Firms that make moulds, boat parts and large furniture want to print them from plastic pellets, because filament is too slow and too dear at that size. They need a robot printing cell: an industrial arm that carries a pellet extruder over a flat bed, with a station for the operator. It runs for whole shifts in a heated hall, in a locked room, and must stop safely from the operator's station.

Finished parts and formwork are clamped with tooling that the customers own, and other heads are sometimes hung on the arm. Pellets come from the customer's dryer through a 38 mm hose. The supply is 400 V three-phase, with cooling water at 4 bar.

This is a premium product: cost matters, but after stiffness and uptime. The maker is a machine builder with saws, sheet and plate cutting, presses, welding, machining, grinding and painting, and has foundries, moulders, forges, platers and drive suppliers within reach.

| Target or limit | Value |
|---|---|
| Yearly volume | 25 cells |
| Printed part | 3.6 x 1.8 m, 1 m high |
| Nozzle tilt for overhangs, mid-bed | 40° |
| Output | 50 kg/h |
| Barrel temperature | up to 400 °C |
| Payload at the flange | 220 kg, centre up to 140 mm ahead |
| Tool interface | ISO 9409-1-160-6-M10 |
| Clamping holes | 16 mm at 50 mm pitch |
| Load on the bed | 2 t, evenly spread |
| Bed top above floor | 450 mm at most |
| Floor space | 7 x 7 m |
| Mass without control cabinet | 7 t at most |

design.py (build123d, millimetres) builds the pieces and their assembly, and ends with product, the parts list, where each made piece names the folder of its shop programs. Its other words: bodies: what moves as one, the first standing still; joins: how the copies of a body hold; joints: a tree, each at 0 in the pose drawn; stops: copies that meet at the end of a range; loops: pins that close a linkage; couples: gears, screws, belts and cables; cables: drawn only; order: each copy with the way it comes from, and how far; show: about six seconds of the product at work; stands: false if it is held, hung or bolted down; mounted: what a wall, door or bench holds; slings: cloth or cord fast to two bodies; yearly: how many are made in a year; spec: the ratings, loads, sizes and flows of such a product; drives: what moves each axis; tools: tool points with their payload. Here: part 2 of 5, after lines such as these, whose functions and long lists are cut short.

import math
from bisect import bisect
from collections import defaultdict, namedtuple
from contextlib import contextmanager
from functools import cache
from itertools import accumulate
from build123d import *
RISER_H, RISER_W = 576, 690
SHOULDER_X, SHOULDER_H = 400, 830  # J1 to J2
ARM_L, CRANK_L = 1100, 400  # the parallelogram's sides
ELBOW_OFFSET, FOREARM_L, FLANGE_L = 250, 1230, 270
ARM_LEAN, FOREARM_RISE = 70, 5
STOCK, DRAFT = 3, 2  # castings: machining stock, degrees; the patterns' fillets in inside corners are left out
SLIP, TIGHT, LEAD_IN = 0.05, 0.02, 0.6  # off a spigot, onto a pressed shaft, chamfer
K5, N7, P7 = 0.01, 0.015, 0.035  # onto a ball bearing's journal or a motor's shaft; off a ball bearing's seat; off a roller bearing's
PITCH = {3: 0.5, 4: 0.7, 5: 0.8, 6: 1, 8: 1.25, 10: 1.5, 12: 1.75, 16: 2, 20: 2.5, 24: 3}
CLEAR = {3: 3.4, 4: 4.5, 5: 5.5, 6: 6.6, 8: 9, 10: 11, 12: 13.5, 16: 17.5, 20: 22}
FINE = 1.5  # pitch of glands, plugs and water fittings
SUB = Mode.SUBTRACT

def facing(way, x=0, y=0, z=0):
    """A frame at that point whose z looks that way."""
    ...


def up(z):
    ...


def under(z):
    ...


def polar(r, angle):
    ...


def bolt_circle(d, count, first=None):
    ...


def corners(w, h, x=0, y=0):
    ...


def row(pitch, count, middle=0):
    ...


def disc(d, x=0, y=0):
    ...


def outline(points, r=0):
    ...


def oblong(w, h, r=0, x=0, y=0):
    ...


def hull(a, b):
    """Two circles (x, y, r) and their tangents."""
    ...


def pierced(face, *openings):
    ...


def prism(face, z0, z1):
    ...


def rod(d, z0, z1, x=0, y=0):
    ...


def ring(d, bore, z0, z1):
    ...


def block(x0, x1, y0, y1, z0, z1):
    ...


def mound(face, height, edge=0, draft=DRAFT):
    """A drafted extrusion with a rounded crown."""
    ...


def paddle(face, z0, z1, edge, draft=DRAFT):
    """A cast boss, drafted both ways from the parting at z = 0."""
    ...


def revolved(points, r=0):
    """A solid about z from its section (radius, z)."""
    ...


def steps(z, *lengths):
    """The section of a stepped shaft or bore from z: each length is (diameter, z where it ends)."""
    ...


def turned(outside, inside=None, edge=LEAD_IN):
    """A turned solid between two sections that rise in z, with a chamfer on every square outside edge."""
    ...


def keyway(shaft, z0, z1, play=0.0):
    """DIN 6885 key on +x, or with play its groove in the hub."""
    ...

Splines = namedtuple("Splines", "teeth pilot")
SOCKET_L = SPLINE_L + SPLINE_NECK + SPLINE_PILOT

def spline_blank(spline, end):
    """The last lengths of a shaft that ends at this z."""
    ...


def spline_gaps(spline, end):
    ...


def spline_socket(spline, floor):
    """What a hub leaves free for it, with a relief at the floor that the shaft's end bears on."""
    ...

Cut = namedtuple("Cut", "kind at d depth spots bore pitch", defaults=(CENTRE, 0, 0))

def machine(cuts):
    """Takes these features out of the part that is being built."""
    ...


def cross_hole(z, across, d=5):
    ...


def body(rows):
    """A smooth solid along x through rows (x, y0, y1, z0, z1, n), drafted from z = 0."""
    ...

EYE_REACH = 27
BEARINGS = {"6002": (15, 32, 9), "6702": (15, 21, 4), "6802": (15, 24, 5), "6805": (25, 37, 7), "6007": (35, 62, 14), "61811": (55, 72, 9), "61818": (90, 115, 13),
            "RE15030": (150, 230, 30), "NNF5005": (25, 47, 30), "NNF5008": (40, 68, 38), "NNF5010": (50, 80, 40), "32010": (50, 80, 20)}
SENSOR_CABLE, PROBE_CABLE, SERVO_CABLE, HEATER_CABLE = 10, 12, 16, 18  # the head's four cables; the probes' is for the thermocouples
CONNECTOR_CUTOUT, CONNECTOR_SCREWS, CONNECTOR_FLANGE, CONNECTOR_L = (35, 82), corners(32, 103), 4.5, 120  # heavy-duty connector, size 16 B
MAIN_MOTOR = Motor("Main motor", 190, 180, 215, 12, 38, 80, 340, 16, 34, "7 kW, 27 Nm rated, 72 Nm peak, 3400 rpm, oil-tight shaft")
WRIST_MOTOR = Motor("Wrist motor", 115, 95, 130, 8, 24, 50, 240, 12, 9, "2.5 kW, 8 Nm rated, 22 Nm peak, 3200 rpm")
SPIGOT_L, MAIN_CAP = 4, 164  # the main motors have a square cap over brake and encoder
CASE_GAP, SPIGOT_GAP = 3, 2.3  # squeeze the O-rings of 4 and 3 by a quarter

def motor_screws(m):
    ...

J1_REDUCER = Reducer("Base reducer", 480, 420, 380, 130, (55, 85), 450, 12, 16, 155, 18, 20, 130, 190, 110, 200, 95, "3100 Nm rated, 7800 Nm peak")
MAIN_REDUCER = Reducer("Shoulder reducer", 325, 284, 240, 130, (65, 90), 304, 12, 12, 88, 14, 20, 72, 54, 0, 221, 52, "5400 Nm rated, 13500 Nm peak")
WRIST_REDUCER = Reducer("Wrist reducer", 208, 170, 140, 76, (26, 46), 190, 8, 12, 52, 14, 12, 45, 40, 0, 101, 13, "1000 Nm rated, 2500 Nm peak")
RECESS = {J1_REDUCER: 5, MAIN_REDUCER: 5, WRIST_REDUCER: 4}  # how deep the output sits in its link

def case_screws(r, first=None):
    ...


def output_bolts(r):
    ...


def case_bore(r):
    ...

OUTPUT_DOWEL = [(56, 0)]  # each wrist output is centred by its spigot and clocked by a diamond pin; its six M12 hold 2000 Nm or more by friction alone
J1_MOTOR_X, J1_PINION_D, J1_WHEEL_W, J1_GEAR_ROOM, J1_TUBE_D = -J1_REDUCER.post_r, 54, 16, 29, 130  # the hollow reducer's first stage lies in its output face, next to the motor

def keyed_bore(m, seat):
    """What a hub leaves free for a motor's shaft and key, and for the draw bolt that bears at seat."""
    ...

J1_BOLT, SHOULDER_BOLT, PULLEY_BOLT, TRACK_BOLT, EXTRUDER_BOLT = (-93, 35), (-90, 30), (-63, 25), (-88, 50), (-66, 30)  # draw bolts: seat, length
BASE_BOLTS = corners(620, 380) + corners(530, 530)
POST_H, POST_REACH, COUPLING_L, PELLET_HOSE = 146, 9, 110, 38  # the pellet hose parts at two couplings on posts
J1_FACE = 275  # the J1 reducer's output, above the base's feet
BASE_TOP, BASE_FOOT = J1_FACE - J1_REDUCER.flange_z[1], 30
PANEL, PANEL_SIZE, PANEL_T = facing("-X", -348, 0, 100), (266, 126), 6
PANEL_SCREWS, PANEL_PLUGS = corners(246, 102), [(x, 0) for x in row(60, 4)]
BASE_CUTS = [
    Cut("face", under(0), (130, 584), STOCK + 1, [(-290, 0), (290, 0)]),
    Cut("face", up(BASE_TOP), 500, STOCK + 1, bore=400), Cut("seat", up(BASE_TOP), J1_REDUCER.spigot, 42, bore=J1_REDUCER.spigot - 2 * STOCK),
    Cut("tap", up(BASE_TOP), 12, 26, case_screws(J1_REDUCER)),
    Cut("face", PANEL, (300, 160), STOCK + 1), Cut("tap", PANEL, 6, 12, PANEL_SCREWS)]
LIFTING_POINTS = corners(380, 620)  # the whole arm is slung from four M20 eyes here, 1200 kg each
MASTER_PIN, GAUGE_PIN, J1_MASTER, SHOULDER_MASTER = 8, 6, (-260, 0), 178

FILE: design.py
BASE_HOLES = [Cut("sink", up(BASE_FOOT + 2), 38, 2, BASE_BOLTS), Cut("drill", up(BASE_FOOT), CLEAR[20], BASE_FOOT + STOCK, BASE_BOLTS),
              Cut("nut", up(BASE_FOOT + 2), 20, BASE_FOOT - 1, LIFTING_POINTS), Cut("pin", up(BASE_TOP), MASTER_PIN, 18, [J1_MASTER])]
BASE_TOOLING = [Cut("drill", up(BASE_FOOT + 2), 8, BASE_FOOT, LIFTING_POINTS)]


@cache
def base_casting():
    """The outside, and the room that the core leaves."""
    with BuildPart() as skin:
        add(up(STOCK) * mound(oblong(RISER_W, RISER_W, 45), BASE_FOOT - 1, 5))
        add(revolved([(0, 20), (322, 20), (321, 40), (316, 150), (310, 168), (296, 180), (275, 186), (247, 188), (245, BASE_TOP + STOCK), (0, BASE_TOP + STOCK)]))
        add(up(STOCK) * mound(oblong(140, 300, 16, -274), 180, 10))
        add([under(STOCK) * mound(oblong(104, 572, 12, x), 2 * STOCK, draft=10) for x in (-286, 286)])
        add(PANEL * prism(oblong(PANEL_SIZE[0] + 4, PANEL_SIZE[1] + 4, 10), -20, STOCK))
    with BuildPart() as room:
        add(revolved([(0, -40), (300, -40), (300, 20), (296, 125), (288, 143), (270, 150), (J1_REDUCER.spigot / 2 - STOCK, 150), (J1_REDUCER.spigot / 2 - STOCK, 200), (200, 230), (0, 230)]))
        add(PANEL * prism(oblong(222, 92, 10), -100, 40))
    return skin.part, room.part


def cast_and_cut(casting, cuts):
    with BuildPart() as piece:
        add(casting[0])
        if casting[1]:
            add(casting[1], mode=SUB)
        machine(cuts)
    return piece.part


def make_base():
    return cast_and_cut(base_casting(), BASE_CUTS + BASE_HOLES)


def hose_opening(more=0):
    return oblong(48 + 2 * more, 76 + 2 * more, 20 + more)


PANEL_BLANK = pierced(oblong(*PANEL_SIZE, 8), *(oblong(*CONNECTOR_CUTOUT, 1, *p) for p in PANEL_PLUGS), *(disc(CLEAR[6], *p) for p in PANEL_SCREWS))
PANEL_CUTS = [Cut("nut", up(PANEL_T), 4, PANEL_T, [(x + u, y + v) for x, y in PANEL_PLUGS for u, v in CONNECTOR_SCREWS])]


def make_connector_plate():
    with BuildPart() as plate:
        add(prism(PANEL_BLANK, 0, PANEL_T))
        machine(PANEL_CUTS)
    return plate.part


PELLET_ENTRY, WATER_ENTRIES = (0, 12), [(x, -22) for x in row(18, 2)]


def make_hose_grommet(wall):
    with BuildPart() as grommet:
        add([prism(hose_opening(0.8), -2, 0), prism(hose_opening(), 0, wall), prism(hose_opening(4), wall, wall + 4)])
        add([rod(PELLET_HOSE, -2, wall + 4, *PELLET_ENTRY), *(rod(12, -2, wall + 4, *p) for p in WATER_ENTRIES)], mode=SUB)
    return grommet.part


# ================================================================ turret. From here to the wrist, pieces are drawn from the side: x forward, y up, z to the near side
HUB_Z, CHEEK_IN, TURRET_DECK = 190, 200, 320  # the shoulder reducers' output faces; half the gap between the cheeks; the floor between them
# No face mill reaches the floor past the cheeks, so it stays as cast and is only spot-faced. The J1 motor's plinth stands on four washers,
# and its long pilot sits in a bore that is cut with the reducer's seat
PLINTH_T, PLINTH_PILOT, PLINTH_WASHER = 26, (64, 30), (24, 6)
CHEEK_Z, FLOOR_T = HUB_Z + MAIN_REDUCER.flange_z[0], TURRET_DECK - J1_FACE
UPRIGHT = Plane((0, 0, 0), x_dir=(0, 1, 0), z_dir=(0, 0, -1)).location
# height, back, front, near side, far side, fullness
TURRET_ROWS = [(267, -272, 245, -245, 245, 2.1), (330, -285, 268, -250, 250, 2.3), (390, -265, 385, -250, 250, 2.9), (455, -225, 505, -250, 250, 4),
               (540, -160, 545, -250, 250, 5), (640, -10, 560, -250, 250, 5.5), (740, 140, 562, -248, 248, 5.5), (830, 225, 565, -244, 244, 5.5)]
TURRET_ROOM = [(h, -420, front, -CHEEK_IN, CHEEK_IN, 7) for h, front in ((TURRET_DECK + STOCK, 200), (390, 330), (455, 460), (540, 516), (640, 532), (680, 532))]
CHEEKS = [facing(way, SHOULDER_X, SHOULDER_H, z) for way, z in (("+Z", CHEEK_Z), ("-Z", -CHEEK_Z))]
J1_SEAT, TURRET_FLOOR, J1_MOTOR_SEAT = facing("-Y", y=J1_FACE), facing("+Y", y=TURRET_DECK), facing("+Y", J1_MOTOR_X, TURRET_DECK)
BALANCER_FOOT, BALANCER_R, BALANCER_Z, LUG_T, LUG_GAP, LUG_BORE = (-150, 500), 215, -142, 50, 4, 30  # pulls the arm upright with 2.6 kNm at most
BALANCER_JOURNAL, BALANCER_SEAT, BALANCER_EYE = BEARINGS["NNF5005"]
TURRET_PIN = facing("-Z", *BALANCER_FOOT, BALANCER_Z - BALANCER_EYE / 2 - LUG_GAP - LUG_T)
EYE_SEAT = facing("+Y", SHOULDER_X, SHOULDER_H + 186, -226)  # its eye lifts the bare casting
HARNESS = (14, 12, 12, 12, SENSOR_CABLE, PROBE_CABLE, SERVO_CABLE, HEATER_CABLE, 14, 14, 12, 12)  # the lines round the pellet hose in J1; with it they fill 30 % of the reducer's bore
HARNESS_CIRCLE, HARNESS_BORE, BUSH_Z = 80, 114, (-18, STOCK)
J1_VENT = (100, 0)  # opened while the reducer is greased


def output_seat(r, at, boss, bore):
    """The face and recess that take a reducer's output."""
    mouth = at * up(RECESS[r])
    return [Cut("face", mouth, boss, STOCK + 1, bore=max(bore - 6, 0)), Cut("seat", mouth, r.output, RECESS[r], bore=bore)]


def pin_seat(at):
    return [Cut("sink", at * up(STOCK), 44, STOCK), Cut("ream", at, LUG_BORE, LUG_T)]


TURRET_CUTS = [
    *(cut for at in CHEEKS for cut in (Cut("face", at, 338, STOCK + 1, bore=270), Cut("seat", at, MAIN_REDUCER.spigot, CHEEK_Z - CHEEK_IN, bore=MAIN_REDUCER.spigot - 2 * STOCK),
                                       Cut("tap", at, 12, 29, case_screws(MAIN_REDUCER)))),
    *output_seat(J1_REDUCER, J1_SEAT, 426, 110), Cut("fit", J1_SEAT * up(RECESS[J1_REDUCER]), PLINTH_PILOT[0], RECESS[J1_REDUCER] + FLOOR_T + STOCK + 2, [(J1_MOTOR_X, 0)])]
FLOOR_PADS = [Cut("sink", TURRET_FLOOR * up(STOCK), 34, STOCK, [*output_bolts(J1_REDUCER), *((J1_MOTOR_X + x, y) for x, y in motor_screws(MAIN_MOTOR)), J1_VENT])]
TURRET_TOOLING = [Cut("drill", at * up(STOCK), 8, 60, bolt_circle(358, 4)) for at in CHEEKS]  # tooling holes
FLOOR_HOLES = [Cut("drill", TURRET_FLOOR, CLEAR[20], FLOOR_T, output_bolts(J1_REDUCER)), Cut("tap", J1_MOTOR_SEAT, MAIN_MOTOR.screw, 26, motor_screws(MAIN_MOTOR)),
               Cut("drill", TURRET_FLOOR, 8, FLOOR_T, [J1_VENT]), Cut("tap", TURRET_FLOOR, 12, 15, [J1_VENT], pitch=FINE)]
TURRET_HOLES = [*pin_seat(TURRET_PIN), Cut("sink", EYE_SEAT * up(5), 38, 5), Cut("tap", EYE_SEAT, 16, EYE_REACH + 2 * PITCH[16])]
TURRET_MASTERS = [Cut("ream", TURRET_FLOOR * up(STOCK), MASTER_PIN, 60, [J1_MASTER]),
                  *(Cut("ream", at * up(STOCK), MASTER_PIN, 60, [polar(SHOULDER_MASTER, angle)]) for at, angle in zip(CHEEKS, (180 + FOREARM_RISE, -90 - ARM_LEAN)))]


@cache
def turret_casting():
    lug = lambda more: hull((*BALANCER_FOOT, 38 + more), (-115, 350, 60 + more))
    with BuildPart() as skin:
        add(UPRIGHT * body(TURRET_ROWS))
        add(paddle(disc(400, SHOULDER_X, SHOULDER_H), -CHEEK_Z - STOCK, CHEEK_Z + STOCK, 5))
        add(paddle(lug(0), TURRET_PIN.position.Z - STOCK, 20, 5, 1.2))
    with BuildPart() as room:
        add(UPRIGHT * body(TURRET_ROOM))
        add(block(-120, 660, 625, 1090, -CHEEK_IN - 1, CHEEK_IN + 1))
        add(prism(lug(2), -300, TURRET_PIN.position.Z + LUG_T), mode=SUB)
        add([rod(MAIN_REDUCER.spigot - 2 * STOCK, -CHEEK_Z - STOCK, CHEEK_Z + STOCK, SHOULDER_X, SHOULDER_H), J1_SEAT * rod(HARNESS_BORE, -70, 50)])
    return skin.part, room.part


def make_turret():
    return cast_and_cut(turret_casting(), TURRET_CUTS + TURRET_TOOLING + TURRET_HOLES + FLOOR_PADS + FLOOR_HOLES + TURRET_MASTERS)


PLINTH_CUTS = [
    Cut("face", up(PLINTH_T), (MAIN_MOTOR.square + 4,) * 2, 3), Cut("seat", up(PLINTH_T), MAIN_MOTOR.spigot, SPIGOT_L + SPIGOT_GAP), Cut("bore", up(PLINTH_T - SPIGOT_L), 56, PLINTH_T + PLINTH_PILOT[1] - 3),
    Cut("drill", up(PLINTH_T), CLEAR[MAIN_MOTOR.screw], PLINTH_T + 1, motor_screws(MAIN_MOTOR)),
    Cut("face", under(-PLINTH_PILOT[1]), (MAIN_MOTOR.square + 4,) * 2, 3), Cut("face", under(0), 274, PLINTH_PILOT[1] + 1, bore=PLINTH_PILOT[0] - SLIP),
    Cut("sink", under(0) * Pos(-J1_MOTOR_X, 0), 31, 15, [p for p in output_bolts(J1_REDUCER) if p[0] < 0])]


def make_motor_plinth():
    with BuildPart() as plinth:
        add(prism(oblong(MAIN_MOTOR.square, MAIN_MOTOR.square), -PLINTH_PILOT[1] - 2, PLINTH_T + 2))
        machine(PLINTH_CUTS)
    return plinth.part


def make_harness_bush():
    with BuildPart() as bush:
        add(ring(HARNESS_BORE + 1, PELLET_HOSE, *BUSH_Z))
        add([rod(d, *BUSH_Z, *p) for d, p in zip(HARNESS, bolt_circle(HARNESS_CIRCLE, len(HARNESS)))], mode=SUB)
    return bush.part


def make_plinth_washer():
    with BuildPart() as washer:
        add(turned(steps(0, PLINTH_WASHER), steps(0, (CLEAR[MAIN_MOTOR.screw], PLINTH_WASHER[1]))))
    return washer.part


MOTOR_FLANGE_L, OIL_PLUGS = 70, bolt_circle(240, 2, 90)
MOTOR_FLANGE_CUTS = [Cut("drill", up(MOTOR_FLANGE_L), CLEAR[12], MOTOR_FLANGE_L, case_screws(MAIN_REDUCER)), Cut("tap", up(MOTOR_FLANGE_L), 12, 17, motor_screws(MAIN_MOTOR)),
                     Cut("nut", up(MOTOR_FLANGE_L), 12, 27, OIL_PLUGS, pitch=FINE)]


def make_motor_flange():
    r = MAIN_REDUCER
    with BuildPart() as flange:
        add(turned(steps(0, (336, MOTOR_FLANGE_L)), steps(0, (r.spigot, r.length - r.flange_z[1] + CASE_GAP), (60, MOTOR_FLANGE_L - SPIGOT_L - SPIGOT_GAP), (MAIN_MOTOR.spigot, MOTOR_FLANGE_L)), 1))
        machine(MOTOR_FLANGE_CUTS)
    return flange.part


# ================================================================ lower arm: x from the shoulder to the elbow, +y its back
ARM_ROWS = [(-10, -156, 156, -180, 118, 5), (90, -154, 140, -176, 118, 5), (220, -150, 106, -158, 116, 4.5), (380, -144, 90, -134, 108, 4), (600, -136, 88, -110, 100, 4),
            (800, -120, 86, -94, 94, 4), (980, -98, 86, -88, 88, 4), (1090, -88, 86, -86, 86, 4)]
ARM_ROOM = [(100, -96, 96, -140, 96, 4.5), (220, -134, 90, -138, 100, 4.5), (380, -130, 76, -119, 94, 4), (600, -122, 74, -96, 86, 4), (800, -106, 72, -80, 80, 4), (960, -86, 72, -74, 74, 4), (1015, -72, 66, -68, 68, 3.5)]
ARM_WINDOWS, ARM_HEAD_Z = (270, 880), 97
# The crank is journalled in the arm's hub, in the rod's plane: the rod's pull of up to 99 kN closes there, and tilts neither reducer. A cap clamps the bearing's inner ring on the journal.
# The pull always runs along the arm, so the one-piece outer ring has a sliding fit: it floats 1 each way, and each reducer alone places its link along the axis
HUB_FACE, (HUB_JOURNAL, HUB_SEAT, HUB_BEARING), JOURNAL_SHANK = 132, BEARINGS["RE15030"], (116, 40)
HUB_PLAY, HUB_FLOAT = 0.03, 1
ARM_LUG = polar(BALANCER_R, math.degrees(math.atan2(BALANCER_FOOT[1] - SHOULDER_H, BALANCER_FOOT[0] - SHOULDER_X)) - 90)  # no pull with the arm upright
ARM_SEAT, ARM_PIN = under(-HUB_Z), Pos(*ARM_LUG, BALANCER_Z + BALANCER_EYE / 2 + LUG_GAP + LUG_T)
ARM_HEAD = [facing(way, ARM_L, 0, z) for way, z in (("+Z", ARM_HEAD_Z), ("-Z", -ARM_HEAD_Z))]
# Arm and rod are too long for the mill: the router roughs their seats, and those on one axis are then ground in line
ARM_CUTS = [*output_seat(MAIN_REDUCER, ARM_SEAT, 310, 96), Cut("face", up(HUB_FACE), 330, STOCK + 1, bore=184), Cut("seat", up(HUB_FACE), HUB_SEAT + HUB_PLAY, HUB_BEARING + HUB_FLOAT, bore=190),
            *(cut for at in ARM_HEAD for cut in (Cut("face", at, 196, STOCK + 1, bore=64), Cut("seat", at, 80 - P7, 39.5, bore=70)))]
ARM_HOLES = [*pin_seat(ARM_PIN), Cut("nut", ARM_SEAT, 20, 38, output_bolts(MAIN_REDUCER)), Cut("pin", under(-170), MASTER_PIN, 20, [(SHOULDER_MASTER, 0)])]
ARM_TOOLING = [Cut("drill", at, 8, 108, corners(740, 90, 580)) for at in (up(120), under(-162))]  # tooling holes
ARM_TOOLING += [Cut("drill", ARM_SEAT * up(RECESS[MAIN_REDUCER] + STOCK), 8, 50, bolt_circle(150, 3, 0))]


@cache
def lower_arm_casting():
    with BuildPart() as skin:
        add(body(ARM_ROWS))
        add(paddle(disc(336), -HUB_Z - RECESS[MAIN_REDUCER] - STOCK, HUB_FACE + STOCK, 12))
        add(paddle(disc(204, ARM_L), -ARM_HEAD_Z - STOCK, ARM_HEAD_Z + STOCK, 6))
        add(paddle(hull((0, 0, 125), (*ARM_LUG, 44)), ARM_PIN.position.Z - LUG_T, 12, 5))
    with BuildPart() as room:
        add(rod(250, ARM_PIN.position.Z + STOCK, 20, *ARM_LUG))
        add(rod(342, -100, 30), mode=SUB)
        add([paddle(disc(300), -152, 92, 20), rod(190, 0, HUB_FACE + STOCK), rod(100, -HUB_Z - RECESS[MAIN_REDUCER] - STOCK, 0), rod(70, -ARM_HEAD_Z - STOCK, ARM_HEAD_Z + STOCK, ARM_L)])
        add(body(ARM_ROOM))
        add([facing("+Y", x) * prism(oblong(190, 116, 45), 30, 170) for x in ARM_WINDOWS])  # cable windows
    return skin.part, room.part


def make_lower_arm():
    return cast_and_cut(lower_arm_casting(), ARM_CUTS + ARM_HOLES + ARM_TOOLING)


# ================================================================ crank, rod, elbow lever and balancer
LINK_T = 52
CRANK_Z = HUB_Z + RECESS[MAIN_REDUCER] - LINK_T / 2
ROD_Z = CRANK_Z - LINK_T - 2
NEAR, FAR = up(LINK_T / 2), under(-LINK_T / 2)
TIP, LEVER_BOLTS, PIN_HEAD = [(CRANK_L, 0)], bolt_circle(160, 10), 8  # the ten M16 hold 15 kNm
SHIELD_SCREWS = [(x, y) for x in (0, CRANK_L) for y in row(82, 2)]
TIP_CUTS = [Cut("face", NEAR, 112, STOCK + 1, TIP), Cut("face", FAR, 112, STOCK + 1, TIP), Cut("bore", NEAR, 54, PIN_HEAD, TIP), Cut("seat", NEAR * up(-PIN_HEAD), 40, LINK_T - PIN_HEAD + STOCK + 1, TIP)]
CRANK_CUTS = [*TIP_CUTS, *output_seat(MAIN_REDUCER, up(HUB_Z - CRANK_Z), 264, 104), Cut("face", FAR, 264, STOCK + 1, bore=104),
              Cut("nut", up(HUB_Z - CRANK_Z), 20, LINK_T - 2, output_bolts(MAIN_REDUCER)), Cut("seat", FAR, JOURNAL_SHANK[0], LINK_T - 2, bore=110),
              Cut("ream", NEAR, MASTER_PIN, LINK_T, [(SHOULDER_MASTER, 0)])]
LEVER_CUTS = [*TIP_CUTS, Cut("face", NEAR, 214, STOCK + 1), Cut("face", FAR, 214, STOCK + 1), Cut("seat", FAR, 80, PIN_HEAD), Cut("drill", NEAR, CLEAR[16], LINK_T + STOCK, LEVER_BOLTS),
              Cut("tap", NEAR, 6, 14, SHIELD_SCREWS)]
# The bowed rod gives 150 kN/mm, and bears 96 MPa at J3's peak torque.
ROD_ROWS = [(x, sag - depth / 2, sag + depth / 2, -24, 24, 5) for x, sag, depth in ((5, 2, 72), (160, 46, 102), (400, 110, 142), (560, 130, 166), (720, 110, 142), (940, 48, 102), (ARM_L - 5, 2, 72))]
ROD_ENDS = [(0, 0), (ARM_L, 0)]
ROD_TOOLING = [Cut("drill", up(25), 8, 50, [(x, (y0 + y1) / 2) for x, y0, y1, *_ in ROD_ROWS[1::2]])]  # tooling holes
ROD_CUTS = [Cut("face", NEAR, 100, STOCK + 1, ROD_ENDS, 50), Cut("seat", NEAR, 68 - P7, 35.5, ROD_ENDS, 58), Cut("face", FAR, 100, STOCK + 1, ROD_ENDS, 50)]


@cache
def crank_casting(hub=260, bore=110):
    half = LINK_T / 2 + STOCK
    with BuildPart() as skin:
        add(paddle(hull((0, 0, hub / 2 + 4), (CRANK_L, 0, 58)), -22, 22, 2.5))
        add([paddle(disc(hub), -half, half, 2), paddle(disc(108, CRANK_L), -half, half, 2)])
        add([at * mound(hull((hub / 2 + 62, 0, 50), (CRANK_L - 96, 0, 32)), 11, 5, 15) for at in (under(23), up(-23))], mode=SUB)
    return skin.part, rod(bore, -half, half) if bore else None


def elbow_lever_casting():
    return crank_casting(210, 0)


def make_crank():
    return cast_and_cut(crank_casting(), CRANK_CUTS)


JOURNAL_END, JOURNAL_COLLAR, JOURNAL_BORE = HUB_FACE - HUB_BEARING + 0.3, 170, 70  # the journal ends short of the ring, so that the cap squeezes
JOURNAL_CAP_T, JOURNAL_SCREWS = 15, bolt_circle(125, 16)
JOURNAL_CUTS = [Cut("tap", under(JOURNAL_END), 8, 18, JOURNAL_SCREWS)]
JOURNAL_CAP_CUTS = [Cut("drill", up(JOURNAL_CAP_T), CLEAR[8], JOURNAL_CAP_T, JOURNAL_SCREWS)]


def make_crank_journal():
    """Shrunk into the crank."""
    back = CRANK_Z - LINK_T / 2
    end = back + JOURNAL_SHANK[1]
    with BuildPart() as journal:
        add(turned(steps(JOURNAL_END, (HUB_JOURNAL + TIGHT, HUB_FACE), (JOURNAL_COLLAR, back), (JOURNAL_SHANK[0] + 4 * TIGHT, end)), steps(JOURNAL_END, (JOURNAL_BORE, end))))
        machine(JOURNAL_CUTS)
    return journal.part


def make_journal_cap():
    with BuildPart() as cap:
        add(turned(steps(0, (JOURNAL_COLLAR, JOURNAL_CAP_T)), steps(0, (JOURNAL_BORE, JOURNAL_CAP_T))))
        machine(JOURNAL_CAP_CUTS)
    return cap.part


def make_elbow_lever():
    return cast_and_cut(elbow_lever_casting(), LEVER_CUTS)


@cache
def rear_rod_casting():
    half = LINK_T / 2 + STOCK
    with BuildPart() as skin:
        add(body(ROD_ROWS))
        add([paddle(disc(96, *p), -half, half, 2) for p in ROD_ENDS])
    return skin.part, Compound([rod(58, -half, half, *p) for p in ROD_ENDS])


def make_rear_rod():
    return cast_and_cut(rear_rod_casting(), ROD_CUTS + ROD_TOOLING)


ROD_PIN_L, BALANCER_PIN_L, CAP_T = LINK_T - PIN_HEAD + 37.5, LUG_T + LUG_GAP + BALANCER_EYE - 0.5, 8
ROD_PIN_CUTS, BALANCER_PIN_CUTS = ([Cut("tap", under(-length), 12, 26)] for length in (ROD_PIN_L, BALANCER_PIN_L))


def make_rod_pin():
    with BuildPart() as pin:
        add(turned(steps(-ROD_PIN_L, (40 + TIGHT, 0), (52, PIN_HEAD))))
        machine(ROD_PIN_CUTS)
    return pin.part


def make_balancer_pin():
    with BuildPart() as pin:
        add(turned(steps(-BALANCER_PIN_L, (BALANCER_JOURNAL + TIGHT, -LUG_T - LUG_GAP), (LUG_BORE + 2 * TIGHT, 0), (40, PIN_HEAD))))
        machine(BALANCER_PIN_CUTS)
    return pin.part


def make_pin_cap():
    with BuildPart() as cap:
        add(turned(steps(0, (48, CAP_T)), steps(0, (CLEAR[12], CAP_T))))
    return cap.part


def make_rod_cap():
    """Clamps the bearing on its pin; the rim, 0.5 clear, keeps the rod from walking off."""
    with BuildPart() as cap:
        add(turned(steps(0, (48, 16.5), (76, 21)), steps(0, (CLEAR[12], CAP_T), (20, 21))))
    return cap.part


SHIELD_HOSES = Pos(185, -138) * Rot(0, 0, 180)


def make_elbow_shield():
    """Closes the side between lever and housing, and holds the hoses."""
    side = outline([(CRANK_L + 58, 56), (20, 114), (-112, 114), (-112, -318), (50, -318), (CRANK_L + 58, -46)], 40)
    with BuildPart() as shield:
        add(prism(pierced(side, SHIELD_HOSES * hose_opening(), disc(56, CRANK_L), *(disc(28, *p) for p in LEVER_BOLTS), *(disc(CLEAR[6], *p) for p in SHIELD_SCREWS)), 0, PANEL_T))
    return shield.part


def balancer_eye():
    return rod(64, 0.5 - BALANCER_EYE / 2, BALANCER_EYE / 2 - 0.5)


def make_balancer_cylinder():
    with BuildPart() as cylinder:
        add([balancer_eye(), facing("+X") * turned(steps(20, (28, 72), (84, 372)), edge=3)])
        add([rod(BALANCER_SEAT - P7, -20, 20), facing("+X") * rod(66.1, 78, 350), facing("+X") * rod(30.1, 340, 372)], mode=SUB)
    return cylinder.part


def make_balancer_piston():
    with BuildPart() as piston:
        add([balancer_eye(), facing("-X") * turned(steps(20, (28, 40), (30, 320), (66, 344)))])
        add(rod(BALANCER_SEAT - P7, -20, 20), mode=SUB)
    return piston.part


# ================================================================ elbow housing and forearm: origin on J3, x along the forearm
EAR_Z = (100, CRANK_Z - LINK_T / 2)
PLATE_X, PLATE_T, WALL_X, NOSE_X, MOTOR_SPAN = 40, 15, 126, 230, 124.5
SLIDE_T, SLIDE_TRAVEL = 10, 4  # the side motors stand on slotted slides, which move so far each way: 16 of belt, from slack to tight
ELBOW_ROWS = [(x, ELBOW_OFFSET - h, ELBOW_OFFSET + h, -w, w, n) for x, h, w, n in ((PLATE_X + PLATE_T - STOCK, 106, 190, 5.5), (100, 108, 190, 5.5), (150, 108, 184, 5), (195, 108, 156, 3.6), (NOSE_X + STOCK, 106, 110, 2.1))]
ELBOW_ROOM = [(x, ELBOW_OFFSET - h, ELBOW_OFFSET + h, -w, w, n) for x, h, w, n in ((148, 84, 158, 4), (175, 84, 146, 3.6), (202, 72, 100, 2.6))]
ELBOW_BACK, ELBOW_WALL, ELBOW_NOSE = facing("-X", PLATE_X + PLATE_T, ELBOW_OFFSET), facing("-X", WALL_X, ELBOW_OFFSET), facing("+X", NOSE_X, ELBOW_OFFSET)
PLATE_SCREWS, SLIDE_SLOTS, FOREARM_SCREWS = corners(164, 100), corners(156, 36), bolt_circle(178, 8)
SIDE_MOTORS = [(0, -MOTOR_SPAN), (0, MOTOR_SPAN)]
SLIDE_SCREWS = [(x, y + v) for _, v in SIDE_MOTORS for x, y in SLIDE_SLOTS]
WINDOW_D, BELT_WINDOWS = 50, [facing(way, 88, ELBOW_OFFSET, side * 187) for way, side in (("+Z", 1), ("-Z", -1))]  # to lay each belt on, and to see and gauge it
BOX_PAD, BOX_SCREWS = facing("+Y", 105, ELBOW_OFFSET + 114, 60), corners(50, 110)
ELBOW_CUTS = [
    Cut("face", up(EAR_Z[1]), 226, STOCK + 1, bore=48), Cut("seat", up(EAR_Z[1]), 60, EAR_Z[1] - EAR_Z[0] + 1, bore=54), Cut("nut", up(EAR_Z[1]), 16, EAR_Z[1] - EAR_Z[0], LEVER_BOLTS),
    Cut("face", under(-EAR_Z[1]), 110, STOCK + 1, bore=48), Cut("seat", under(-EAR_Z[1]), 60, EAR_Z[1] - EAR_Z[0] + 1, bore=54),
    Cut("face", ELBOW_NOSE, 250, STOCK + 1, bore=110), Cut("seat", ELBOW_NOSE, 140, 8, bore=120), Cut("tap", ELBOW_NOSE, 12, 19, FOREARM_SCREWS),
    Cut("face", ELBOW_BACK, (220, 390), 32), Cut("face", ELBOW_WALL, 84, STOCK + 1, bore=48), Cut("seat", ELBOW_WALL, 62 - N7, 14, bore=54), Cut("tap", ELBOW_BACK, 10, 20, PLATE_SCREWS + SLIDE_SCREWS),
    *(cut for at in BELT_WINDOWS for cut in (Cut("face", at, WINDOW_D + 10, STOCK + 1), Cut("bore", at, WINDOW_D, 32))),
    Cut("face", BOX_PAD, (90, 170), STOCK + 4), Cut("tap", BOX_PAD, 8, 16, BOX_SCREWS)]


@cache
def elbow_housing_casting():
    with BuildPart() as skin:
        add(body(ELBOW_ROWS))
        add(paddle(hull((0, 0, 112), (146, 116, 76)), -EAR_Z[1] - STOCK, EAR_Z[1] + STOCK, 6))
        add(paddle(oblong(80, 60, 10, BOX_PAD.position.X, BOX_PAD.position.Y - 24), -18, 138, 4, 1.2))
    with BuildPart() as room:
        web = [(184, 136), (184, 62), (170, 66), (170, 136)]
        add(prism(outline([(-160, -160), (260, -160), (260, 136), *web, (50, 136), (50, 170), (-160, 170)]), -EAR_Z[0], EAR_Z[0]))
        add([rod(54, -EAR_Z[1] - STOCK, EAR_Z[1] + STOCK), ELBOW_WALL * prism(oblong(128, 324, 45), STOCK, 120), ELBOW_WALL * rod(54, -40, 10), ELBOW_NOSE * rod(120, -40, 50)])
        add(body(ELBOW_ROOM))
    return skin.part, room.part


def make_elbow_housing():
    return cast_and_cut(elbow_housing_casting(), ELBOW_CUTS)


ELBOW_PIN_END, SLEEVE_NOSE = 8 - EAR_Z[1], ARM_HEAD_Z + 0.2
ELBOW_PIN_CUTS = [Cut("tap", under(ELBOW_PIN_END), 16, 34)]


def make_elbow_pin():
    with BuildPart() as pin:
        add(turned(steps(ELBOW_PIN_END, (40 - SLIP, -SLEEVE_NOSE), (50 + TIGHT, ARM_HEAD_Z), (58, EAR_Z[0]), (60 - SLIP, EAR_Z[1]), (80 - SLIP, EAR_Z[1] + PIN_HEAD))))
        machine(ELBOW_PIN_CUTS)
    return pin.part


def make_elbow_sleeve():
    """Carries the pin in the far ear and is drawn onto its step, which leaves the bearings 0.2 of end float."""
    with BuildPart() as sleeve:
        add(turned(steps(SLEEVE_NOSE, (58, EAR_Z[0]), (60 - SLIP, EAR_Z[1] + 1), (78, EAR_Z[1] + 11)), steps(SLEEVE_NOSE, (40, EAR_Z[1] - 6), (CLEAR[16], EAR_Z[1] + 11))))
    return sleeve.part


MOTOR_PLATE = oblong(196, 364, 46)
MOTOR_PLATE_CUTS = [
    Cut("bore", up(PLATE_T), 76, PLATE_T + 1, SIDE_MOTORS), Cut("seat", up(PLATE_T), WRIST_MOTOR.spigot, SPIGOT_L + 0.5), Cut("bore", up(PLATE_T - SPIGOT_L), 32, 6),
    Cut("nut", up(PLATE_T), 8, PLATE_T, motor_screws(WRIST_MOTOR)), Cut("drill", up(PLATE_T), CLEAR[10], PLATE_T, PLATE_SCREWS + SLIDE_SCREWS), Cut("seat", under(0), 37 - N7, 7)]
SLIDE_BLANK = pierced(oblong(184, WRIST_MOTOR.square, 6), disc(WRIST_MOTOR.spigot + 0.5),
                      *(hull((x, y - SLIDE_TRAVEL, CLEAR[10] / 2), (x, y + SLIDE_TRAVEL, CLEAR[10] / 2)) for x, y in SLIDE_SLOTS))
SLIDE_CUTS = [Cut("nut", up(SLIDE_T), 8, SLIDE_T, motor_screws(WRIST_MOTOR))]
SPACER, SPACER_L = 120, 94
SPACER_CUTS = [Cut("face", up(SPACER_L), (SPACER + 4, SPACER + 4), 3), Cut("seat", up(SPACER_L), WRIST_MOTOR.spigot, SPIGOT_L + 0.5), Cut("sink", up(SPACER_L - SPIGOT_L), 50, SPACER_L + 2.5),
               Cut("drill", up(SPACER_L), CLEAR[8], SPACER_L + 1, motor_screws(WRIST_MOTOR)),
               Cut("face", under(-SPIGOT_L), (SPACER + 4, SPACER + 4), 3), Cut("face", under(0), 175, SPIGOT_L + 1, bore=WRIST_MOTOR.spigot - SLIP)]

def make_motor_plate():
    with BuildPart() as plate:
        add(prism(MOTOR_PLATE, 0, PLATE_T))
        machine(MOTOR_PLATE_CUTS)
    return plate.part


def make_motor_slide():
    with BuildPart() as slide:
        add(prism(SLIDE_BLANK, 0, SLIDE_T))
        machine(SLIDE_CUTS)
    return slide.part


def make_window_cap():
    with BuildPart() as cap:
        add(turned(steps(-10, (WINDOW_D + 0.4, 0), (WINDOW_D + 6, 2))))
        add(rod(WINDOW_D - 6, -10, -1), mode=SUB)
    return cap.part


def make_motor_spacer():
    with BuildPart() as spacer:
        add(prism(oblong(SPACER, SPACER), -SPIGOT_L - 2, SPACER_L + 2))
        machine(SPACER_CUTS)
    return spacer.part


J4_FACE = -254  # the J4 reducer's output, from the wrist centre
TUBE_L = FOREARM_L + J4_FACE - WRIST_REDUCER.flange_z[1] - NOSE_X
TUBE_FLANGES = (20, TUBE_L - 54)
# The caps that shut the input side of the wrist's reducers; z as in the reducer. Each lip seal goes in from the grease's side, against a shoulder
CAP_FLOOR, CAP_BACK, CAP_END, J6_CAP_BACK = WRIST_REDUCER.length + SPIGOT_GAP, 88, 97, 82
Seal = namedtuple("Seal", "shaft seat width z")
J4_SEAL, J5_SEAL, J6_SEAL = Seal(55, 68, 8, CAP_BACK), Seal(15, 26, 7, CAP_BACK), Seal(42, 62, 8, 73)
FOREARM_POST = facing("+Y", 0, 71, 330)
FOREARM_CUTS = [Cut("face", up(TUBE_L), 216, STOCK + 2, bore=105), Cut("seat", up(TUBE_L), WRIST_REDUCER.spigot, CAP_BACK - WRIST_REDUCER.flange_z[1], bore=116),
                Cut("face", under(-7), 160, STOCK + 2, bore=105), Cut("face", under(0), 214, 12, bore=140 - SLIP),
                Cut("face", up(TUBE_FLANGES[0]), 214, 6.5, bore=158.5), Cut("face", under(TUBE_FLANGES[1]), 216, 5.5, bore=170.3)]
FOREARM_HOLES = [Cut("drill", under(0), CLEAR[12], TUBE_FLANGES[0], FOREARM_SCREWS), Cut("drill", up(TUBE_L), CLEAR[8], TUBE_L - TUBE_FLANGES[1], case_screws(WRIST_REDUCER, 0)),
                 Cut("nut", FOREARM_POST, 12, 15), Cut("pin", Rot(0, 0, 15) * facing("+X", 105, 0, TUBE_L - 20), GAUGE_PIN, 10)]


@cache
def forearm_casting():
    l = TUBE_L
    return (revolved([(0, -12), (56, -12), (72, -9.5), (74, -7), (103, -2.5), (103, 22), (79, 26), (76, 32), (73, 90), (69, 200), (67, 330), (68, l - 130), (69, l - 84), (83, l - 62), (85, l - 59), (105, l - 56),
                      (105, l + 2), (60, l + 5), (0, l + 5)]).fuse(FOREARM_POST * up(-9) * mound(disc(34), 9, 2, 10)),
            revolved([(0, -62), (58, -60), (58, 10), (63, 40), (62, 90), (59, 200), (57, 330), (58, l - 120), (58, l - 39), (82, l - 38), (82, l + 60), (0, l + 62)]))


def make_forearm():
    return cast_and_cut(forearm_casting(), FOREARM_CUTS + FOREARM_HOLES)


# ================================================================ wrist: origin at its centre
APEX_5, APEX_6, BEVEL_BACK, BEVEL_PIN = -190, -128, 41, 35.5  # where the J5 and J6 bevels meet; a bevel's back and cross pin from there
FORK_GAP, FORK_Z, BEND_Z = 58, 77, 55
QUILL_D, QUILL_END, QUILL_LONG, QUILL_SCREWS = 62, 87, 148, bolt_circle(75, 4)
# 48 teeth, 5MGT. J5's belt pulls 230 N under the head, 310 N at the rated torque and 620 N at the peak, and may pull 700 or more
PULLEY_D, PULLEY_HUB, WRIST_BELT_W = 75, 11, 25
PULLEY_L = PULLEY_HUB + WRIST_BELT_W + 1
MOTOR_PULLEY_D, SHAFT_PULLEY_D, BELT_W, BELT_5, BELT_4 = 50, 75, 20, 58, 85  # 32 and 48 teeth; where the belts lie in the elbow
Bush = namedtuple("Bush", "name d bore")
OUTER_BUSH, MIDDLE_BUSH, BUSH_L = Bush("Taper bush 1610", 57, 35), Bush("Taper bush 1210", 47.5, 25), 25.4
IDLER_D, IDLER_SEAT, IDLERS = 37, 29, {APEX_5: (-114, 41), APEX_6: (-66, 35.5)}  # eccentric rollers of 24 teeth tighten and guide the wrist's belts from inside
FLANGE_T = 35
J6_FACE = FLANGE_L - FLANGE_T + RECESS[WRIST_REDUCER]
NOSE_END = J6_FACE - WRIST_REDUCER.flange_z[1]
J4_SEAT = facing("-X", J4_FACE) * Rot(0, 0, 90)
J5_SEAT = under(RECESS[WRIST_REDUCER] - BEND_Z)
FORK_NEAR, FORK_FAR = up(FORK_Z), under(-FORK_Z)
COVER_R, COVER_TAIL, COVER_RIM, COVER_LAND = 124, 64, 8, 17


def cover_screws(apex):
    return [polar(COVER_R - 6, a) for a in (0, 55, -55, 110, -110)] + [(apex + x, y) for x, y in (polar(COVER_TAIL - 6, a) for a in (125, -125))]


def output_holes(at):
    return [Cut("tap", at, WRIST_REDUCER.bolt, 23, output_bolts(WRIST_REDUCER)), Cut("fit", at, 10, 11, OUTPUT_DOWEL)]


TAIL_R, BEND_HUB = 79, 156
# From the fork's root an anvil backs the inner ring of the core shaft's bearing while the shaft is pressed in; a sealing cap then shuts that way
CORE_SEAT, CORE_SEAT_L, ANVIL_D, ANVIL_L, ANVIL_CAP_T, ANVIL_CAP = facing("-X", -99), 6, 20, 14, 4, facing("+X", -83)
WRIST_CUTS = [
    *(cut for at, apex in ((FORK_NEAR, APEX_6), (FORK_FAR, APEX_5)) for cut in (
        Cut("face", at, (410, 270), STOCK + 1, [(-66, 0)]), Cut("seat", at * Pos(apex, 0), QUILL_D, FORK_Z - BEVEL_BACK + 1, bore=QUILL_D - 2 * STOCK),
        Cut("tap", at * Pos(apex, 0), 6, 12, QUILL_SCREWS), Cut("tap", at, 5, 10, cover_screws(apex)), Cut("tap", at, 8, 13, [IDLERS[apex]]))),
    Cut("seat", FORK_NEAR, 115 - N7, 13, bore=106), Cut("seat", FORK_FAR, WRIST_REDUCER.spigot, FORK_Z - FORK_GAP + 3, bore=WRIST_REDUCER.spigot - 2 * STOCK), Cut("tap", FORK_FAR, 8, 15, case_screws(WRIST_REDUCER)),
    *output_seat(WRIST_REDUCER, J4_SEAT, 170, 50), Cut("seat", J4_SEAT, 62 - N7, BEARINGS["6007"][2], bore=56), *output_holes(J4_SEAT),
    Cut("fit", CORE_SEAT, 24 - N7, CORE_SEAT_L), Cut("bore", CORE_SEAT, ANVIL_D, CORE_SEAT_L + ANVIL_L)]
WRIST_GAUGE_HOLES = [Cut("pin", facing("+Y", J4_FACE + 16, TAIL_R), GAUGE_PIN, 10), Cut("pin", facing("+X", COVER_R + 8, 0, (FORK_GAP + FORK_Z) / 2) * Pos(20, 0), GAUGE_PIN, 16)]


@cache
def wrist_housing_casting():
    with BuildPart() as skin:
        add(paddle(hull((0, 0, COVER_R + 8), (APEX_5 + 2, 0, COVER_TAIL + 8)), -FORK_Z - STOCK, FORK_Z + STOCK, 3, 4))
        add(J4_SEAT * revolved([(0, -70), (60, -70), (TAIL_R, -28), (TAIL_R - 1, 8), (0, 8)]) & paddle(oblong(2 * (RECESS[WRIST_REDUCER] + STOCK - J4_FACE), 200, 10), -100, 100, 3, 1.05))
    with BuildPart() as room:
        gap = [(-80, 8), (-88, 26), (-112, 66), (-124, 80), (-220, 84), (-220, 160), (160, 160)]
        add(prism(outline(gap + [(x, -y) for x, y in gap[::-1]], 10), -FORK_GAP, FORK_GAP))
        add([rod(106, 0, FORK_Z + STOCK), rod(WRIST_REDUCER.spigot - 2 * STOCK, -FORK_Z - STOCK, 0), facing("-X") * rod(57, 99, 300),
             rod(QUILL_D - 2 * STOCK, 0, FORK_Z + STOCK, APEX_6), rod(QUILL_D - 2 * STOCK, -FORK_Z - STOCK, 0, APEX_5)])
    return skin.part, room.part


def make_wrist_housing():
    return cast_and_cut(wrist_housing_casting(), WRIST_CUTS + WRIST_GAUGE_HOLES)


def make_sealing_cap():
    """Rubber on a steel cup, with the oversize of DIN 3760; drawn as one piece."""
    with BuildPart() as cap:
        add(turned(steps(-ANVIL_CAP_T, (ANVIL_D + 0.2, 0))))
        add(rod(ANVIL_D - 4, -ANVIL_CAP_T, -1.5), mode=SUB)
    return cap.part


def cover_shape(apex, less):
    return hull((0, 0, COVER_R - less), (apex, 0, COVER_TAIL - less))


@cache
def cover_casting(apex, depth):
    with BuildPart() as skin:
        add(up(-STOCK) * mound(cover_shape(apex, 0), COVER_RIM + STOCK + 1, 1))
        add(mound(cover_shape(apex, COVER_LAND - 5), depth, 14))
        add(up(depth - 1) * mound(disc(110), 4, 1.5, 20))
    return skin.part, up(-STOCK) * mound(cover_shape(apex, COVER_LAND), depth + STOCK - 5, 9)


def cover_cuts(apex):
    return [Cut("face", under(0), (COVER_R + COVER_TAIL - apex + 8, 2 * COVER_R + 8), STOCK + 1, [((COVER_R - COVER_TAIL + apex) / 2, 0)]),
            Cut("sink", up(COVER_RIM + 1), 10, 1, cover_screws(apex)), Cut("drill", under(0), CLEAR[5], COVER_RIM + 1, cover_screws(apex))]


NEAR_COVER, FAR_COVER = (APEX_6, 56), (APEX_5, 117)


def make_near_wrist_cover():
    return cast_and_cut(cover_casting(*NEAR_COVER), cover_cuts(APEX_6))


def make_far_wrist_cover():
    return cast_and_cut(cover_casting(*FAR_COVER), cover_cuts(APEX_5))


BEND_ROWS = [(10, -60, 60, -50, 50, 3), (60, -58, 58, -52, 52, 2.6), (116, -56, 56, -54, 54, 2.1), (146, -56, 56, -55, 55, 2)]
NOSE_R = WRIST_REDUCER.flange / 2 + 1
BEND_NOSE, BEND_QUILL = facing("+X", NOSE_END), facing("+X", FORK_Z)
BEND_CUTS = [
    Cut("face", up(BEND_Z), BEND_HUB + 2, STOCK + 1, bore=50), Cut("seat", up(BEND_Z), QUILL_D, BEND_Z - BEVEL_BACK + 1, bore=56), Cut("tap", up(BEND_Z), 6, 15, QUILL_SCREWS),
    *output_seat(WRIST_REDUCER, J5_SEAT, BEND_HUB + 2, 0), *output_holes(J5_SEAT), Cut("seat", J5_SEAT, 32, 9), Cut("bore", J5_SEAT, 24, 11),
    Cut("face", BEND_NOSE, 2 * NOSE_R + 6, STOCK + 1, bore=156), Cut("seat", BEND_NOSE, WRIST_REDUCER.spigot, J6_CAP_BACK - WRIST_REDUCER.flange_z[1], bore=134), Cut("tap", BEND_NOSE, 8, 13, case_screws(WRIST_REDUCER)),
    Cut("face", BEND_QUILL, 90, STOCK + 1, bore=50), Cut("seat", BEND_QUILL, QUILL_D, FORK_Z - BEVEL_BACK + 1, bore=56), Cut("tap", BEND_QUILL, 6, 12, QUILL_SCREWS)]
BEND_GAUGE_HOLES = [Cut("pin", facing("+Y", NOSE_END - 10, NOSE_R), GAUGE_PIN, 10), Cut("pin", Pos(NOSE_END - 10, 0, NOSE_R), GAUGE_PIN, 10)]


@cache
def bend_body_casting():
    with BuildPart() as skin:
        add(body(BEND_ROWS))
        add(paddle(disc(BEND_HUB), -BEND_Z - STOCK, BEND_Z + STOCK, 3))
        add(facing("+X") * revolved([(0, 134), (50, 134), (94, 152), (NOSE_R, 172), (NOSE_R, NOSE_END + STOCK), (0, NOSE_END + STOCK)]))
    with BuildPart() as room:
        add(facing("+X") * revolved([(0, -30), (28.5, -30), (28.5, FORK_Z + STOCK), (46, FORK_Z + STOCK), (46, 143), (66, 152), (68, 160), (82, 160), (82, 240), (0, 240)]))
        add(rod(56, 0, BEND_Z + STOCK))
    return skin.part, room.part


def make_bend_body():
    return cast_and_cut(bend_body_casting(), BEND_CUTS + BEND_GAUGE_HOLES)


def quill_cuts(seat, face):
    return [Cut("drill", up(face), CLEAR[6], face - seat, QUILL_SCREWS)]


def quill(outside, cuts):
    """A bearing cartridge for a bevel's shaft; z runs from the bevel's apex. The bevels are packed with grease through its seat."""
    end = outside[-1][1]
    with BuildPart() as cartridge:
        add(turned(outside, steps(BEVEL_BACK, (32 - N7, BEVEL_BACK + 9), (29, end - 9), (32 - N7, end))))
        machine(cuts)
    return cartridge.part


def make_short_quill():
    return quill(steps(BEVEL_BACK, (QUILL_D - SLIP, FORK_Z), (88, QUILL_END)), quill_cuts(FORK_Z, QUILL_END))


def make_long_quill():
    return quill(steps(BEVEL_BACK, (QUILL_D - SLIP, FORK_Z), (88, QUILL_END), (50, QUILL_LONG)), quill_cuts(FORK_Z, QUILL_END))


def make_trunnion():
    return quill(steps(BEVEL_BACK, (QUILL_D - SLIP, BEND_Z), (96, FORK_Z - 13), (90 + TIGHT, QUILL_END)), quill_cuts(BEND_Z, QUILL_END))


def cross_shaft_cuts(end):
    return [cross_hole(BEVEL_PIN, 16), cross_hole(end + 6, 16)]


def make_short_cross_shaft(end=QUILL_END):
    with BuildPart() as shaft:
        add(turned(steps(20, (15 + K5, BEVEL_BACK + 9), (19, end - 9), (15 + K5, end + PULLEY_L))))
        machine(cross_shaft_cuts(end))
    return shaft.part


def make_long_cross_shaft():
    return make_short_cross_shaft(QUILL_LONG)


def mitre_gear(bore, hub):
    """Module 2.5, 20 teeth, its apex at the origin; hub is the section behind the teeth."""
    flank, toe = [(-3.6, 2.2), (-1.2, 2.1), (0, 1.84), (1.2, 1.38), (2.3, 0.8)], 0.72
    heel = [Vector(25 + h / 2 ** 0.5, side * w, 25 - h / 2 ** 0.5) for side in (1, -1) for h, w in flank[::side]]
    tooth = Solid.make_loft([Wire.make_polygon([p * share for p in heel]) for share in (0.995, toe + 0.01)], ruled=True)
    with BuildPart() as gear:
        add(revolved([(bore / 2, 27.1 * toe), (22.9 * toe, 27.1 * toe), (22.9, 27.1), *hub, (bore / 2, hub[-1][1])]))
        add([Rot(0, 0, 18 * k) * tooth for k in range(20)])
    return gear.part


def make_bevel():
    with BuildPart() as gear:
        add(mitre_gear(15, steps(33, (34, BEVEL_BACK - 1), (19, BEVEL_BACK))))
        machine([cross_hole(BEVEL_PIN, 34)])
    return gear.part


def make_hollow_bevel():
    """It runs on its own hub, and has an H7 seat in its toe for the core shaft's rear bearing; both shafts' thrust goes through its own bearing to the J4 reducer's face."""
    shoulder = APEX_5 - J4_FACE - BEARINGS["6007"][2]
    with BuildPart() as gear:
        add(mitre_gear(STEADY_BORE + 1, steps(BEVEL_FLOOR, (40, shoulder), (35 + K5, BEVEL_FLOOR + SOCKET_L))))
        add(spline_socket(MIDDLE_SPLINE, BEVEL_FLOOR), mode=SUB)
        machine([Cut("seat", under(BEVEL_TOE), CORE_BEARING[1], TOE_FLOOR - BEVEL_TOE)])
    return gear.part


def grooves(d, z0, z1):
    return [rod(3, z0, z1, *p) for p in bolt_circle(d - 1, round(math.pi * (d + 1) / 5))]


def make_wrist_pulley():
    with BuildPart() as pulley:
        add(turned(steps(0, (19, 1), (34, PULLEY_HUB), (PULLEY_D, PULLEY_L)), steps(0, (15, PULLEY_L)), 0.3))
        add(grooves(PULLEY_D, PULLEY_HUB, PULLEY_L), mode=SUB)
        machine([cross_hole(6, 34)])
    return pulley.part


def taper(bush):
    """The bush's cone, 1 in 7, wide toward the open back of the elbow."""
    return [(bush.d / 2, -2), (bush.d / 2 - BUSH_L / 14, BUSH_L - 2)]


def make_shaft_pulley(bush):
    with BuildPart() as pulley:
        add(turned(steps(-2, (SHAFT_PULLEY_D + 8, -0.5), (SHAFT_PULLEY_D, BELT_W + 0.5), (SHAFT_PULLEY_D + 8, BUSH_L - 2)), taper(bush), 0.3))
        add(grooves(SHAFT_PULLEY_D, -0.5, BELT_W + 0.5), mode=SUB)
    return pulley.part


def make_taper_bush(bush):
    """Two grub screws draw it in, and one of them jacks it out by the third hole; they are drawn as their sockets."""
    with BuildPart() as cone:
        add(turned(taper(bush), steps(-2, (bush.bore, BUSH_L - 2)), 0.3))
        add([block(-bush.d, 0, -1, 1, -2, BUSH_L), *(prism(Pos(*polar(bush.d / 2 - 4.5, a)) * outline(bolt_circle(5.5, 6)), -2, 3) for a in (0, 90, 270))], mode=SUB)
    return cone.part


def make_motor_pulley():
    z0 = PLATE_X - SLIDE_T - BELT_4 - BELT_W
    z1 = z0 + 55
    with BuildPart() as pulley:
        add(turned(steps(z0, (MOTOR_PULLEY_D, z1)), edge=0.3))
        add([*grooves(MOTOR_PULLEY_D, z0, z1), *keyed_bore(WRIST_MOTOR, PULLEY_BOLT[0])], mode=SUB)
    return pulley.part


def wrapped(wheels):
    """The face inside a band that runs anticlockwise round wheels (x, y, r)."""
    runs = []
    for (x0, y0, r0), (x1, y1, r1) in zip(wheels, wheels[1:] + wheels[:1]):
        aim = math.degrees(math.atan2(y1 - y0, x1 - x0) + math.asin((r0 - r1) / math.hypot(x1 - x0, y1 - y0)))
        runs.append(Edge.make_line(Vector(x0, y0) + polar(r0, aim - 90), Vector(x1, y1) + polar(r1, aim - 90)))
    return Face(Wire([edge for a, b in zip(runs, runs[1:] + runs[:1]) for edge in (a, Edge.make_tangent_arc(a @ 1, a % 1, b @ 0))]))


def make_belt(wheels, width):
    with BuildPart() as belt:
        add(prism(pierced(wrapped([(x, y, r + 2) for x, y, r in wheels]), wrapped(wheels)), 0, width))
    return belt.part


def make_wrist_belt(apex):
    return make_belt([(0, 0, PULLEY_D / 2), (*IDLERS[apex], IDLER_D / 2), (apex, 0, PULLEY_D / 2)], WRIST_BELT_W)


def make_motor_belt():
    return make_belt([(0, 0, SHAFT_PULLEY_D / 2), (MOTOR_SPAN, 0, MOTOR_PULLEY_D / 2)], BELT_W)


def make_tension_roller():
    """A flanged roller on its eccentric post, drawn as one piece."""
    z0, z1 = (QUILL_END - FORK_Z + z for z in (PULLEY_HUB, PULLEY_L))
    with BuildPart() as roller:
        add(turned(steps(0, (22, z0 - 1.5), (IDLER_D + 5, z0), (IDLER_D, z1), (IDLER_D + 5, z1 + 1.5)), steps(0, (CLEAR[8], IDLER_SEAT), (15, z1 + 1.5)), 0.3))
        add(grooves(IDLER_D, z0, z1), mode=SUB)
    return roller.part


def make_roller_spacer():
    with BuildPart() as spacer:
        add(turned(steps(0, (24, QUILL_LONG - QUILL_END)), steps(0, (CLEAR[8], QUILL_LONG - QUILL_END))))
    return spacer.part


# The three nested shafts; z is the elbow's x. The two tubes stand on the floors of splined sockets in their gears:
# the peak of 23.5 Nm presses the flanks with 3 MPa, and twists the middle tube's neck with 20.
GEAR_FLOOR, BEVEL_FLOOR, OUTER_TUBE, MIDDLE_TUBE = 88, 30, (40, 30), (28, 20)
OUTER_SPLINE, MIDDLE_SPLINE = Splines(63, 39.5), Splines(43, 27.5)
OUTER_JOURNAL, MIDDLE_JOURNAL = (OUTER_BUSH.bore + K5, WALL_X + 14), (MIDDLE_BUSH.bore + K5, BELT_5 + BUSH_L - 2)
J4_SHAFT = (BELT_4 - 2, FOREARM_L + J4_FACE - GEAR_FLOOR)
J5_SHAFT, STEADY_BORE, STEADY_DEPTH = (PLATE_X + PLATE_T - 7, FOREARM_L + APEX_5 - BEVEL_FLOOR), BEARINGS["6702"][1], 280
STEADIES = (J5_SHAFT[0] + STEADY_DEPTH - 8, J5_SHAFT[1] - STEADY_DEPTH + 4)  # two ball bearings float in the middle tube's reamed ends: the core shaft whirls at 9000 rpm, and runs at 3200
J5_SHAFT_CUTS = [Cut("pin", at, STEADY_BORE, STEADY_DEPTH) for at in (under(J5_SHAFT[0]), up(J5_SHAFT[1]))]
J6_SHAFT, COUPLING_PIN = (5, FOREARM_L - 94), 20
J6_SHAFT_CUTS = [cross_hole(COUPLING_PIN, 16), cross_hole(FOREARM_L + APEX_6 - BEVEL_PIN, 16)]
# The core shaft's mitre gear runs between two bearings, and a spacer takes its thrust to the rear one; the toe and its seat's floor are from the hollow gear's apex
CORE_BEARING, BEVEL_TOE, TOE_FLOOR, CORE_SPACER_D = BEARINGS["6802"], 19.5, 25, 18
CORE_REAR = FOREARM_L + APEX_5 - TOE_FLOOR
CORE_SPACER_L = FOREARM_L + APEX_6 - BEVEL_BACK - CORE_REAR - CORE_BEARING[2]


def make_outer_shaft():
    start, end = J4_SHAFT
    with BuildPart() as shaft:
        add(turned(steps(start, OUTER_JOURNAL, (OUTER_TUBE[0], end - SOCKET_L - 2), *spline_blank(OUTER_SPLINE, end))))
        add([rod(OUTER_TUBE[1], 0, FOREARM_L), spline_gaps(OUTER_SPLINE, end)], mode=SUB)
    return shaft.part


def make_middle_shaft():
    start, end = J5_SHAFT
    with BuildPart() as shaft:
        add(turned(steps(start, MIDDLE_JOURNAL, (MIDDLE_TUBE[0], end - SOCKET_L - 2), *spline_blank(MIDDLE_SPLINE, end))))
        add([rod(MIDDLE_TUBE[1], 0, FOREARM_L), spline_gaps(MIDDLE_SPLINE, end)], mode=SUB)
        machine(J5_SHAFT_CUTS)
    return shaft.part


def make_core_shaft():
    with BuildPart() as shaft:
        add(rod(15 + K5, *J6_SHAFT))
        machine(J6_SHAFT_CUTS)
    return shaft.part


def make_core_spacer():
    with BuildPart() as spacer:
        add(turned(steps(0, (CORE_SPACER_D, CORE_SPACER_L)), steps(0, (CORE_BEARING[0] + 2 * SLIP, CORE_SPACER_L)), 0.3))
    return spacer.part


COUPLING_KEY, COUPLING_CUTS = (-50, -8), [cross_hole(PLATE_X - SPACER_L - COUPLING_PIN, 34)]


def make_coupling():
    """In the J6 motor's frame: keyed to its shaft, pinned to the core shaft."""
    face = PLATE_X - SPACER_L
    with BuildPart() as coupling:
        add(turned(steps(face - 34, (34, -54), (44, -8)), steps(face - 34, (15, -52), (WRIST_MOTOR.shaft + SLIP, -8))))
        add(keyway(WRIST_MOTOR.shaft, *COUPLING_KEY, SLIP), mode=SUB)
        machine(COUPLING_CUTS)
    return coupling.part


def make_hollow_input_gear():
    end = GEAR_FLOOR + SOCKET_L
    with BuildPart() as gear:
        add(turned(steps(6, (35, 14), (WRIST_REDUCER.sun, 74), (59, CAP_FLOOR), (55 + K5, CAP_END + 2), (50, end)), steps(6, (OUTER_TUBE[1], end))))
        add(spline_socket(OUTER_SPLINE, GEAR_FLOOR), mode=SUB)
    return gear.part


def make_stub_input_gear():
    """Its cap's bearing locates it; the other bearing slides into an H7 seat in the bend body."""
    with BuildPart() as gear:
        add(turned(steps(-9, (15 + K5, 0), (19, 56), (WRIST_REDUCER.sun, 72), (19, CAP_FLOOR), (15 + K5, CAP_END + PULLEY_L))))
        machine([cross_hole(CAP_END + 6, 16)])
    return gear.part


def make_j4_input_cap():
    """Clamped between the reducer's case and the floor of its seat in the forearm."""
    with BuildPart() as cap:
        add(turned(steps(CAP_FLOOR, (WRIST_REDUCER.spigot - SLIP, CAP_BACK), (88, CAP_END + 2)),
                   steps(CAP_FLOOR, (72 - N7, CAP_FLOOR + 9), (J4_SEAL.seat, J4_SEAL.z + J4_SEAL.width), (J4_SEAL.shaft + 5, CAP_END + 2))))
    return cap.part


J5_CAP_CUTS = [Cut("drill", up(CAP_BACK), CLEAR[8], CAP_BACK - WRIST_REDUCER.flange_z[1], case_screws(WRIST_REDUCER))]


def make_j5_input_cap():
    r = WRIST_REDUCER
    with BuildPart() as cap:
        add(turned(steps(r.flange_z[1], (r.flange - 2, CAP_BACK), (44, CAP_END)),
                   steps(r.flange_z[1], (r.spigot, CAP_FLOOR), (32 - N7, CAP_FLOOR + 9), (J5_SEAL.seat, J5_SEAL.z + J5_SEAL.width), (J5_SEAL.shaft + 6, CAP_END))))
        machine(J5_CAP_CUTS)
    return cap.part


def make_j6_input_cap():
    """Clamped between the reducer's case and the floor of its seat in the bend body; the gear runs in the quill's bearings."""
    seal, end = J6_SEAL, J6_CAP_BACK + 2
    with BuildPart() as cap:
        add(turned(steps(seal.z, (case_bore(WRIST_REDUCER) - 1, CAP_FLOOR), (WRIST_REDUCER.spigot - 2 * SLIP, J6_CAP_BACK), (120, end)), steps(seal.z, (seal.seat, seal.z + seal.width), (seal.shaft + 6, end))))
    return cap.part


def make_socket_input_gear():
    with BuildPart() as gear:
        add(turned(steps(QUILL_END, (19, QUILL_END + 1), (34, QUILL_END + 32), (22, J6_FACE - 86), (J6_SEAL.shaft, J6_FACE - 71), (WRIST_REDUCER.sun, J6_FACE - 30))))
        add(rod(15, QUILL_END, QUILL_END + PULLEY_L + 1), mode=SUB)
        machine([cross_hole(QUILL_END + 6, 34)])
    return gear.part


# ISO 9409-1-160-6-M10: 200 h8 outside, 100 H7 recess 8 deep; the output's screws lie below the recess's floor
TOOL_D, TOOL_SCREWS, TOOL_DOWEL, TOOL_PILOT = 200, bolt_circle(160, 6, 0), [polar(80, 90)], 100
PILOT_FLOOR, FLANGE_SINK = FLANGE_T - 8, 13
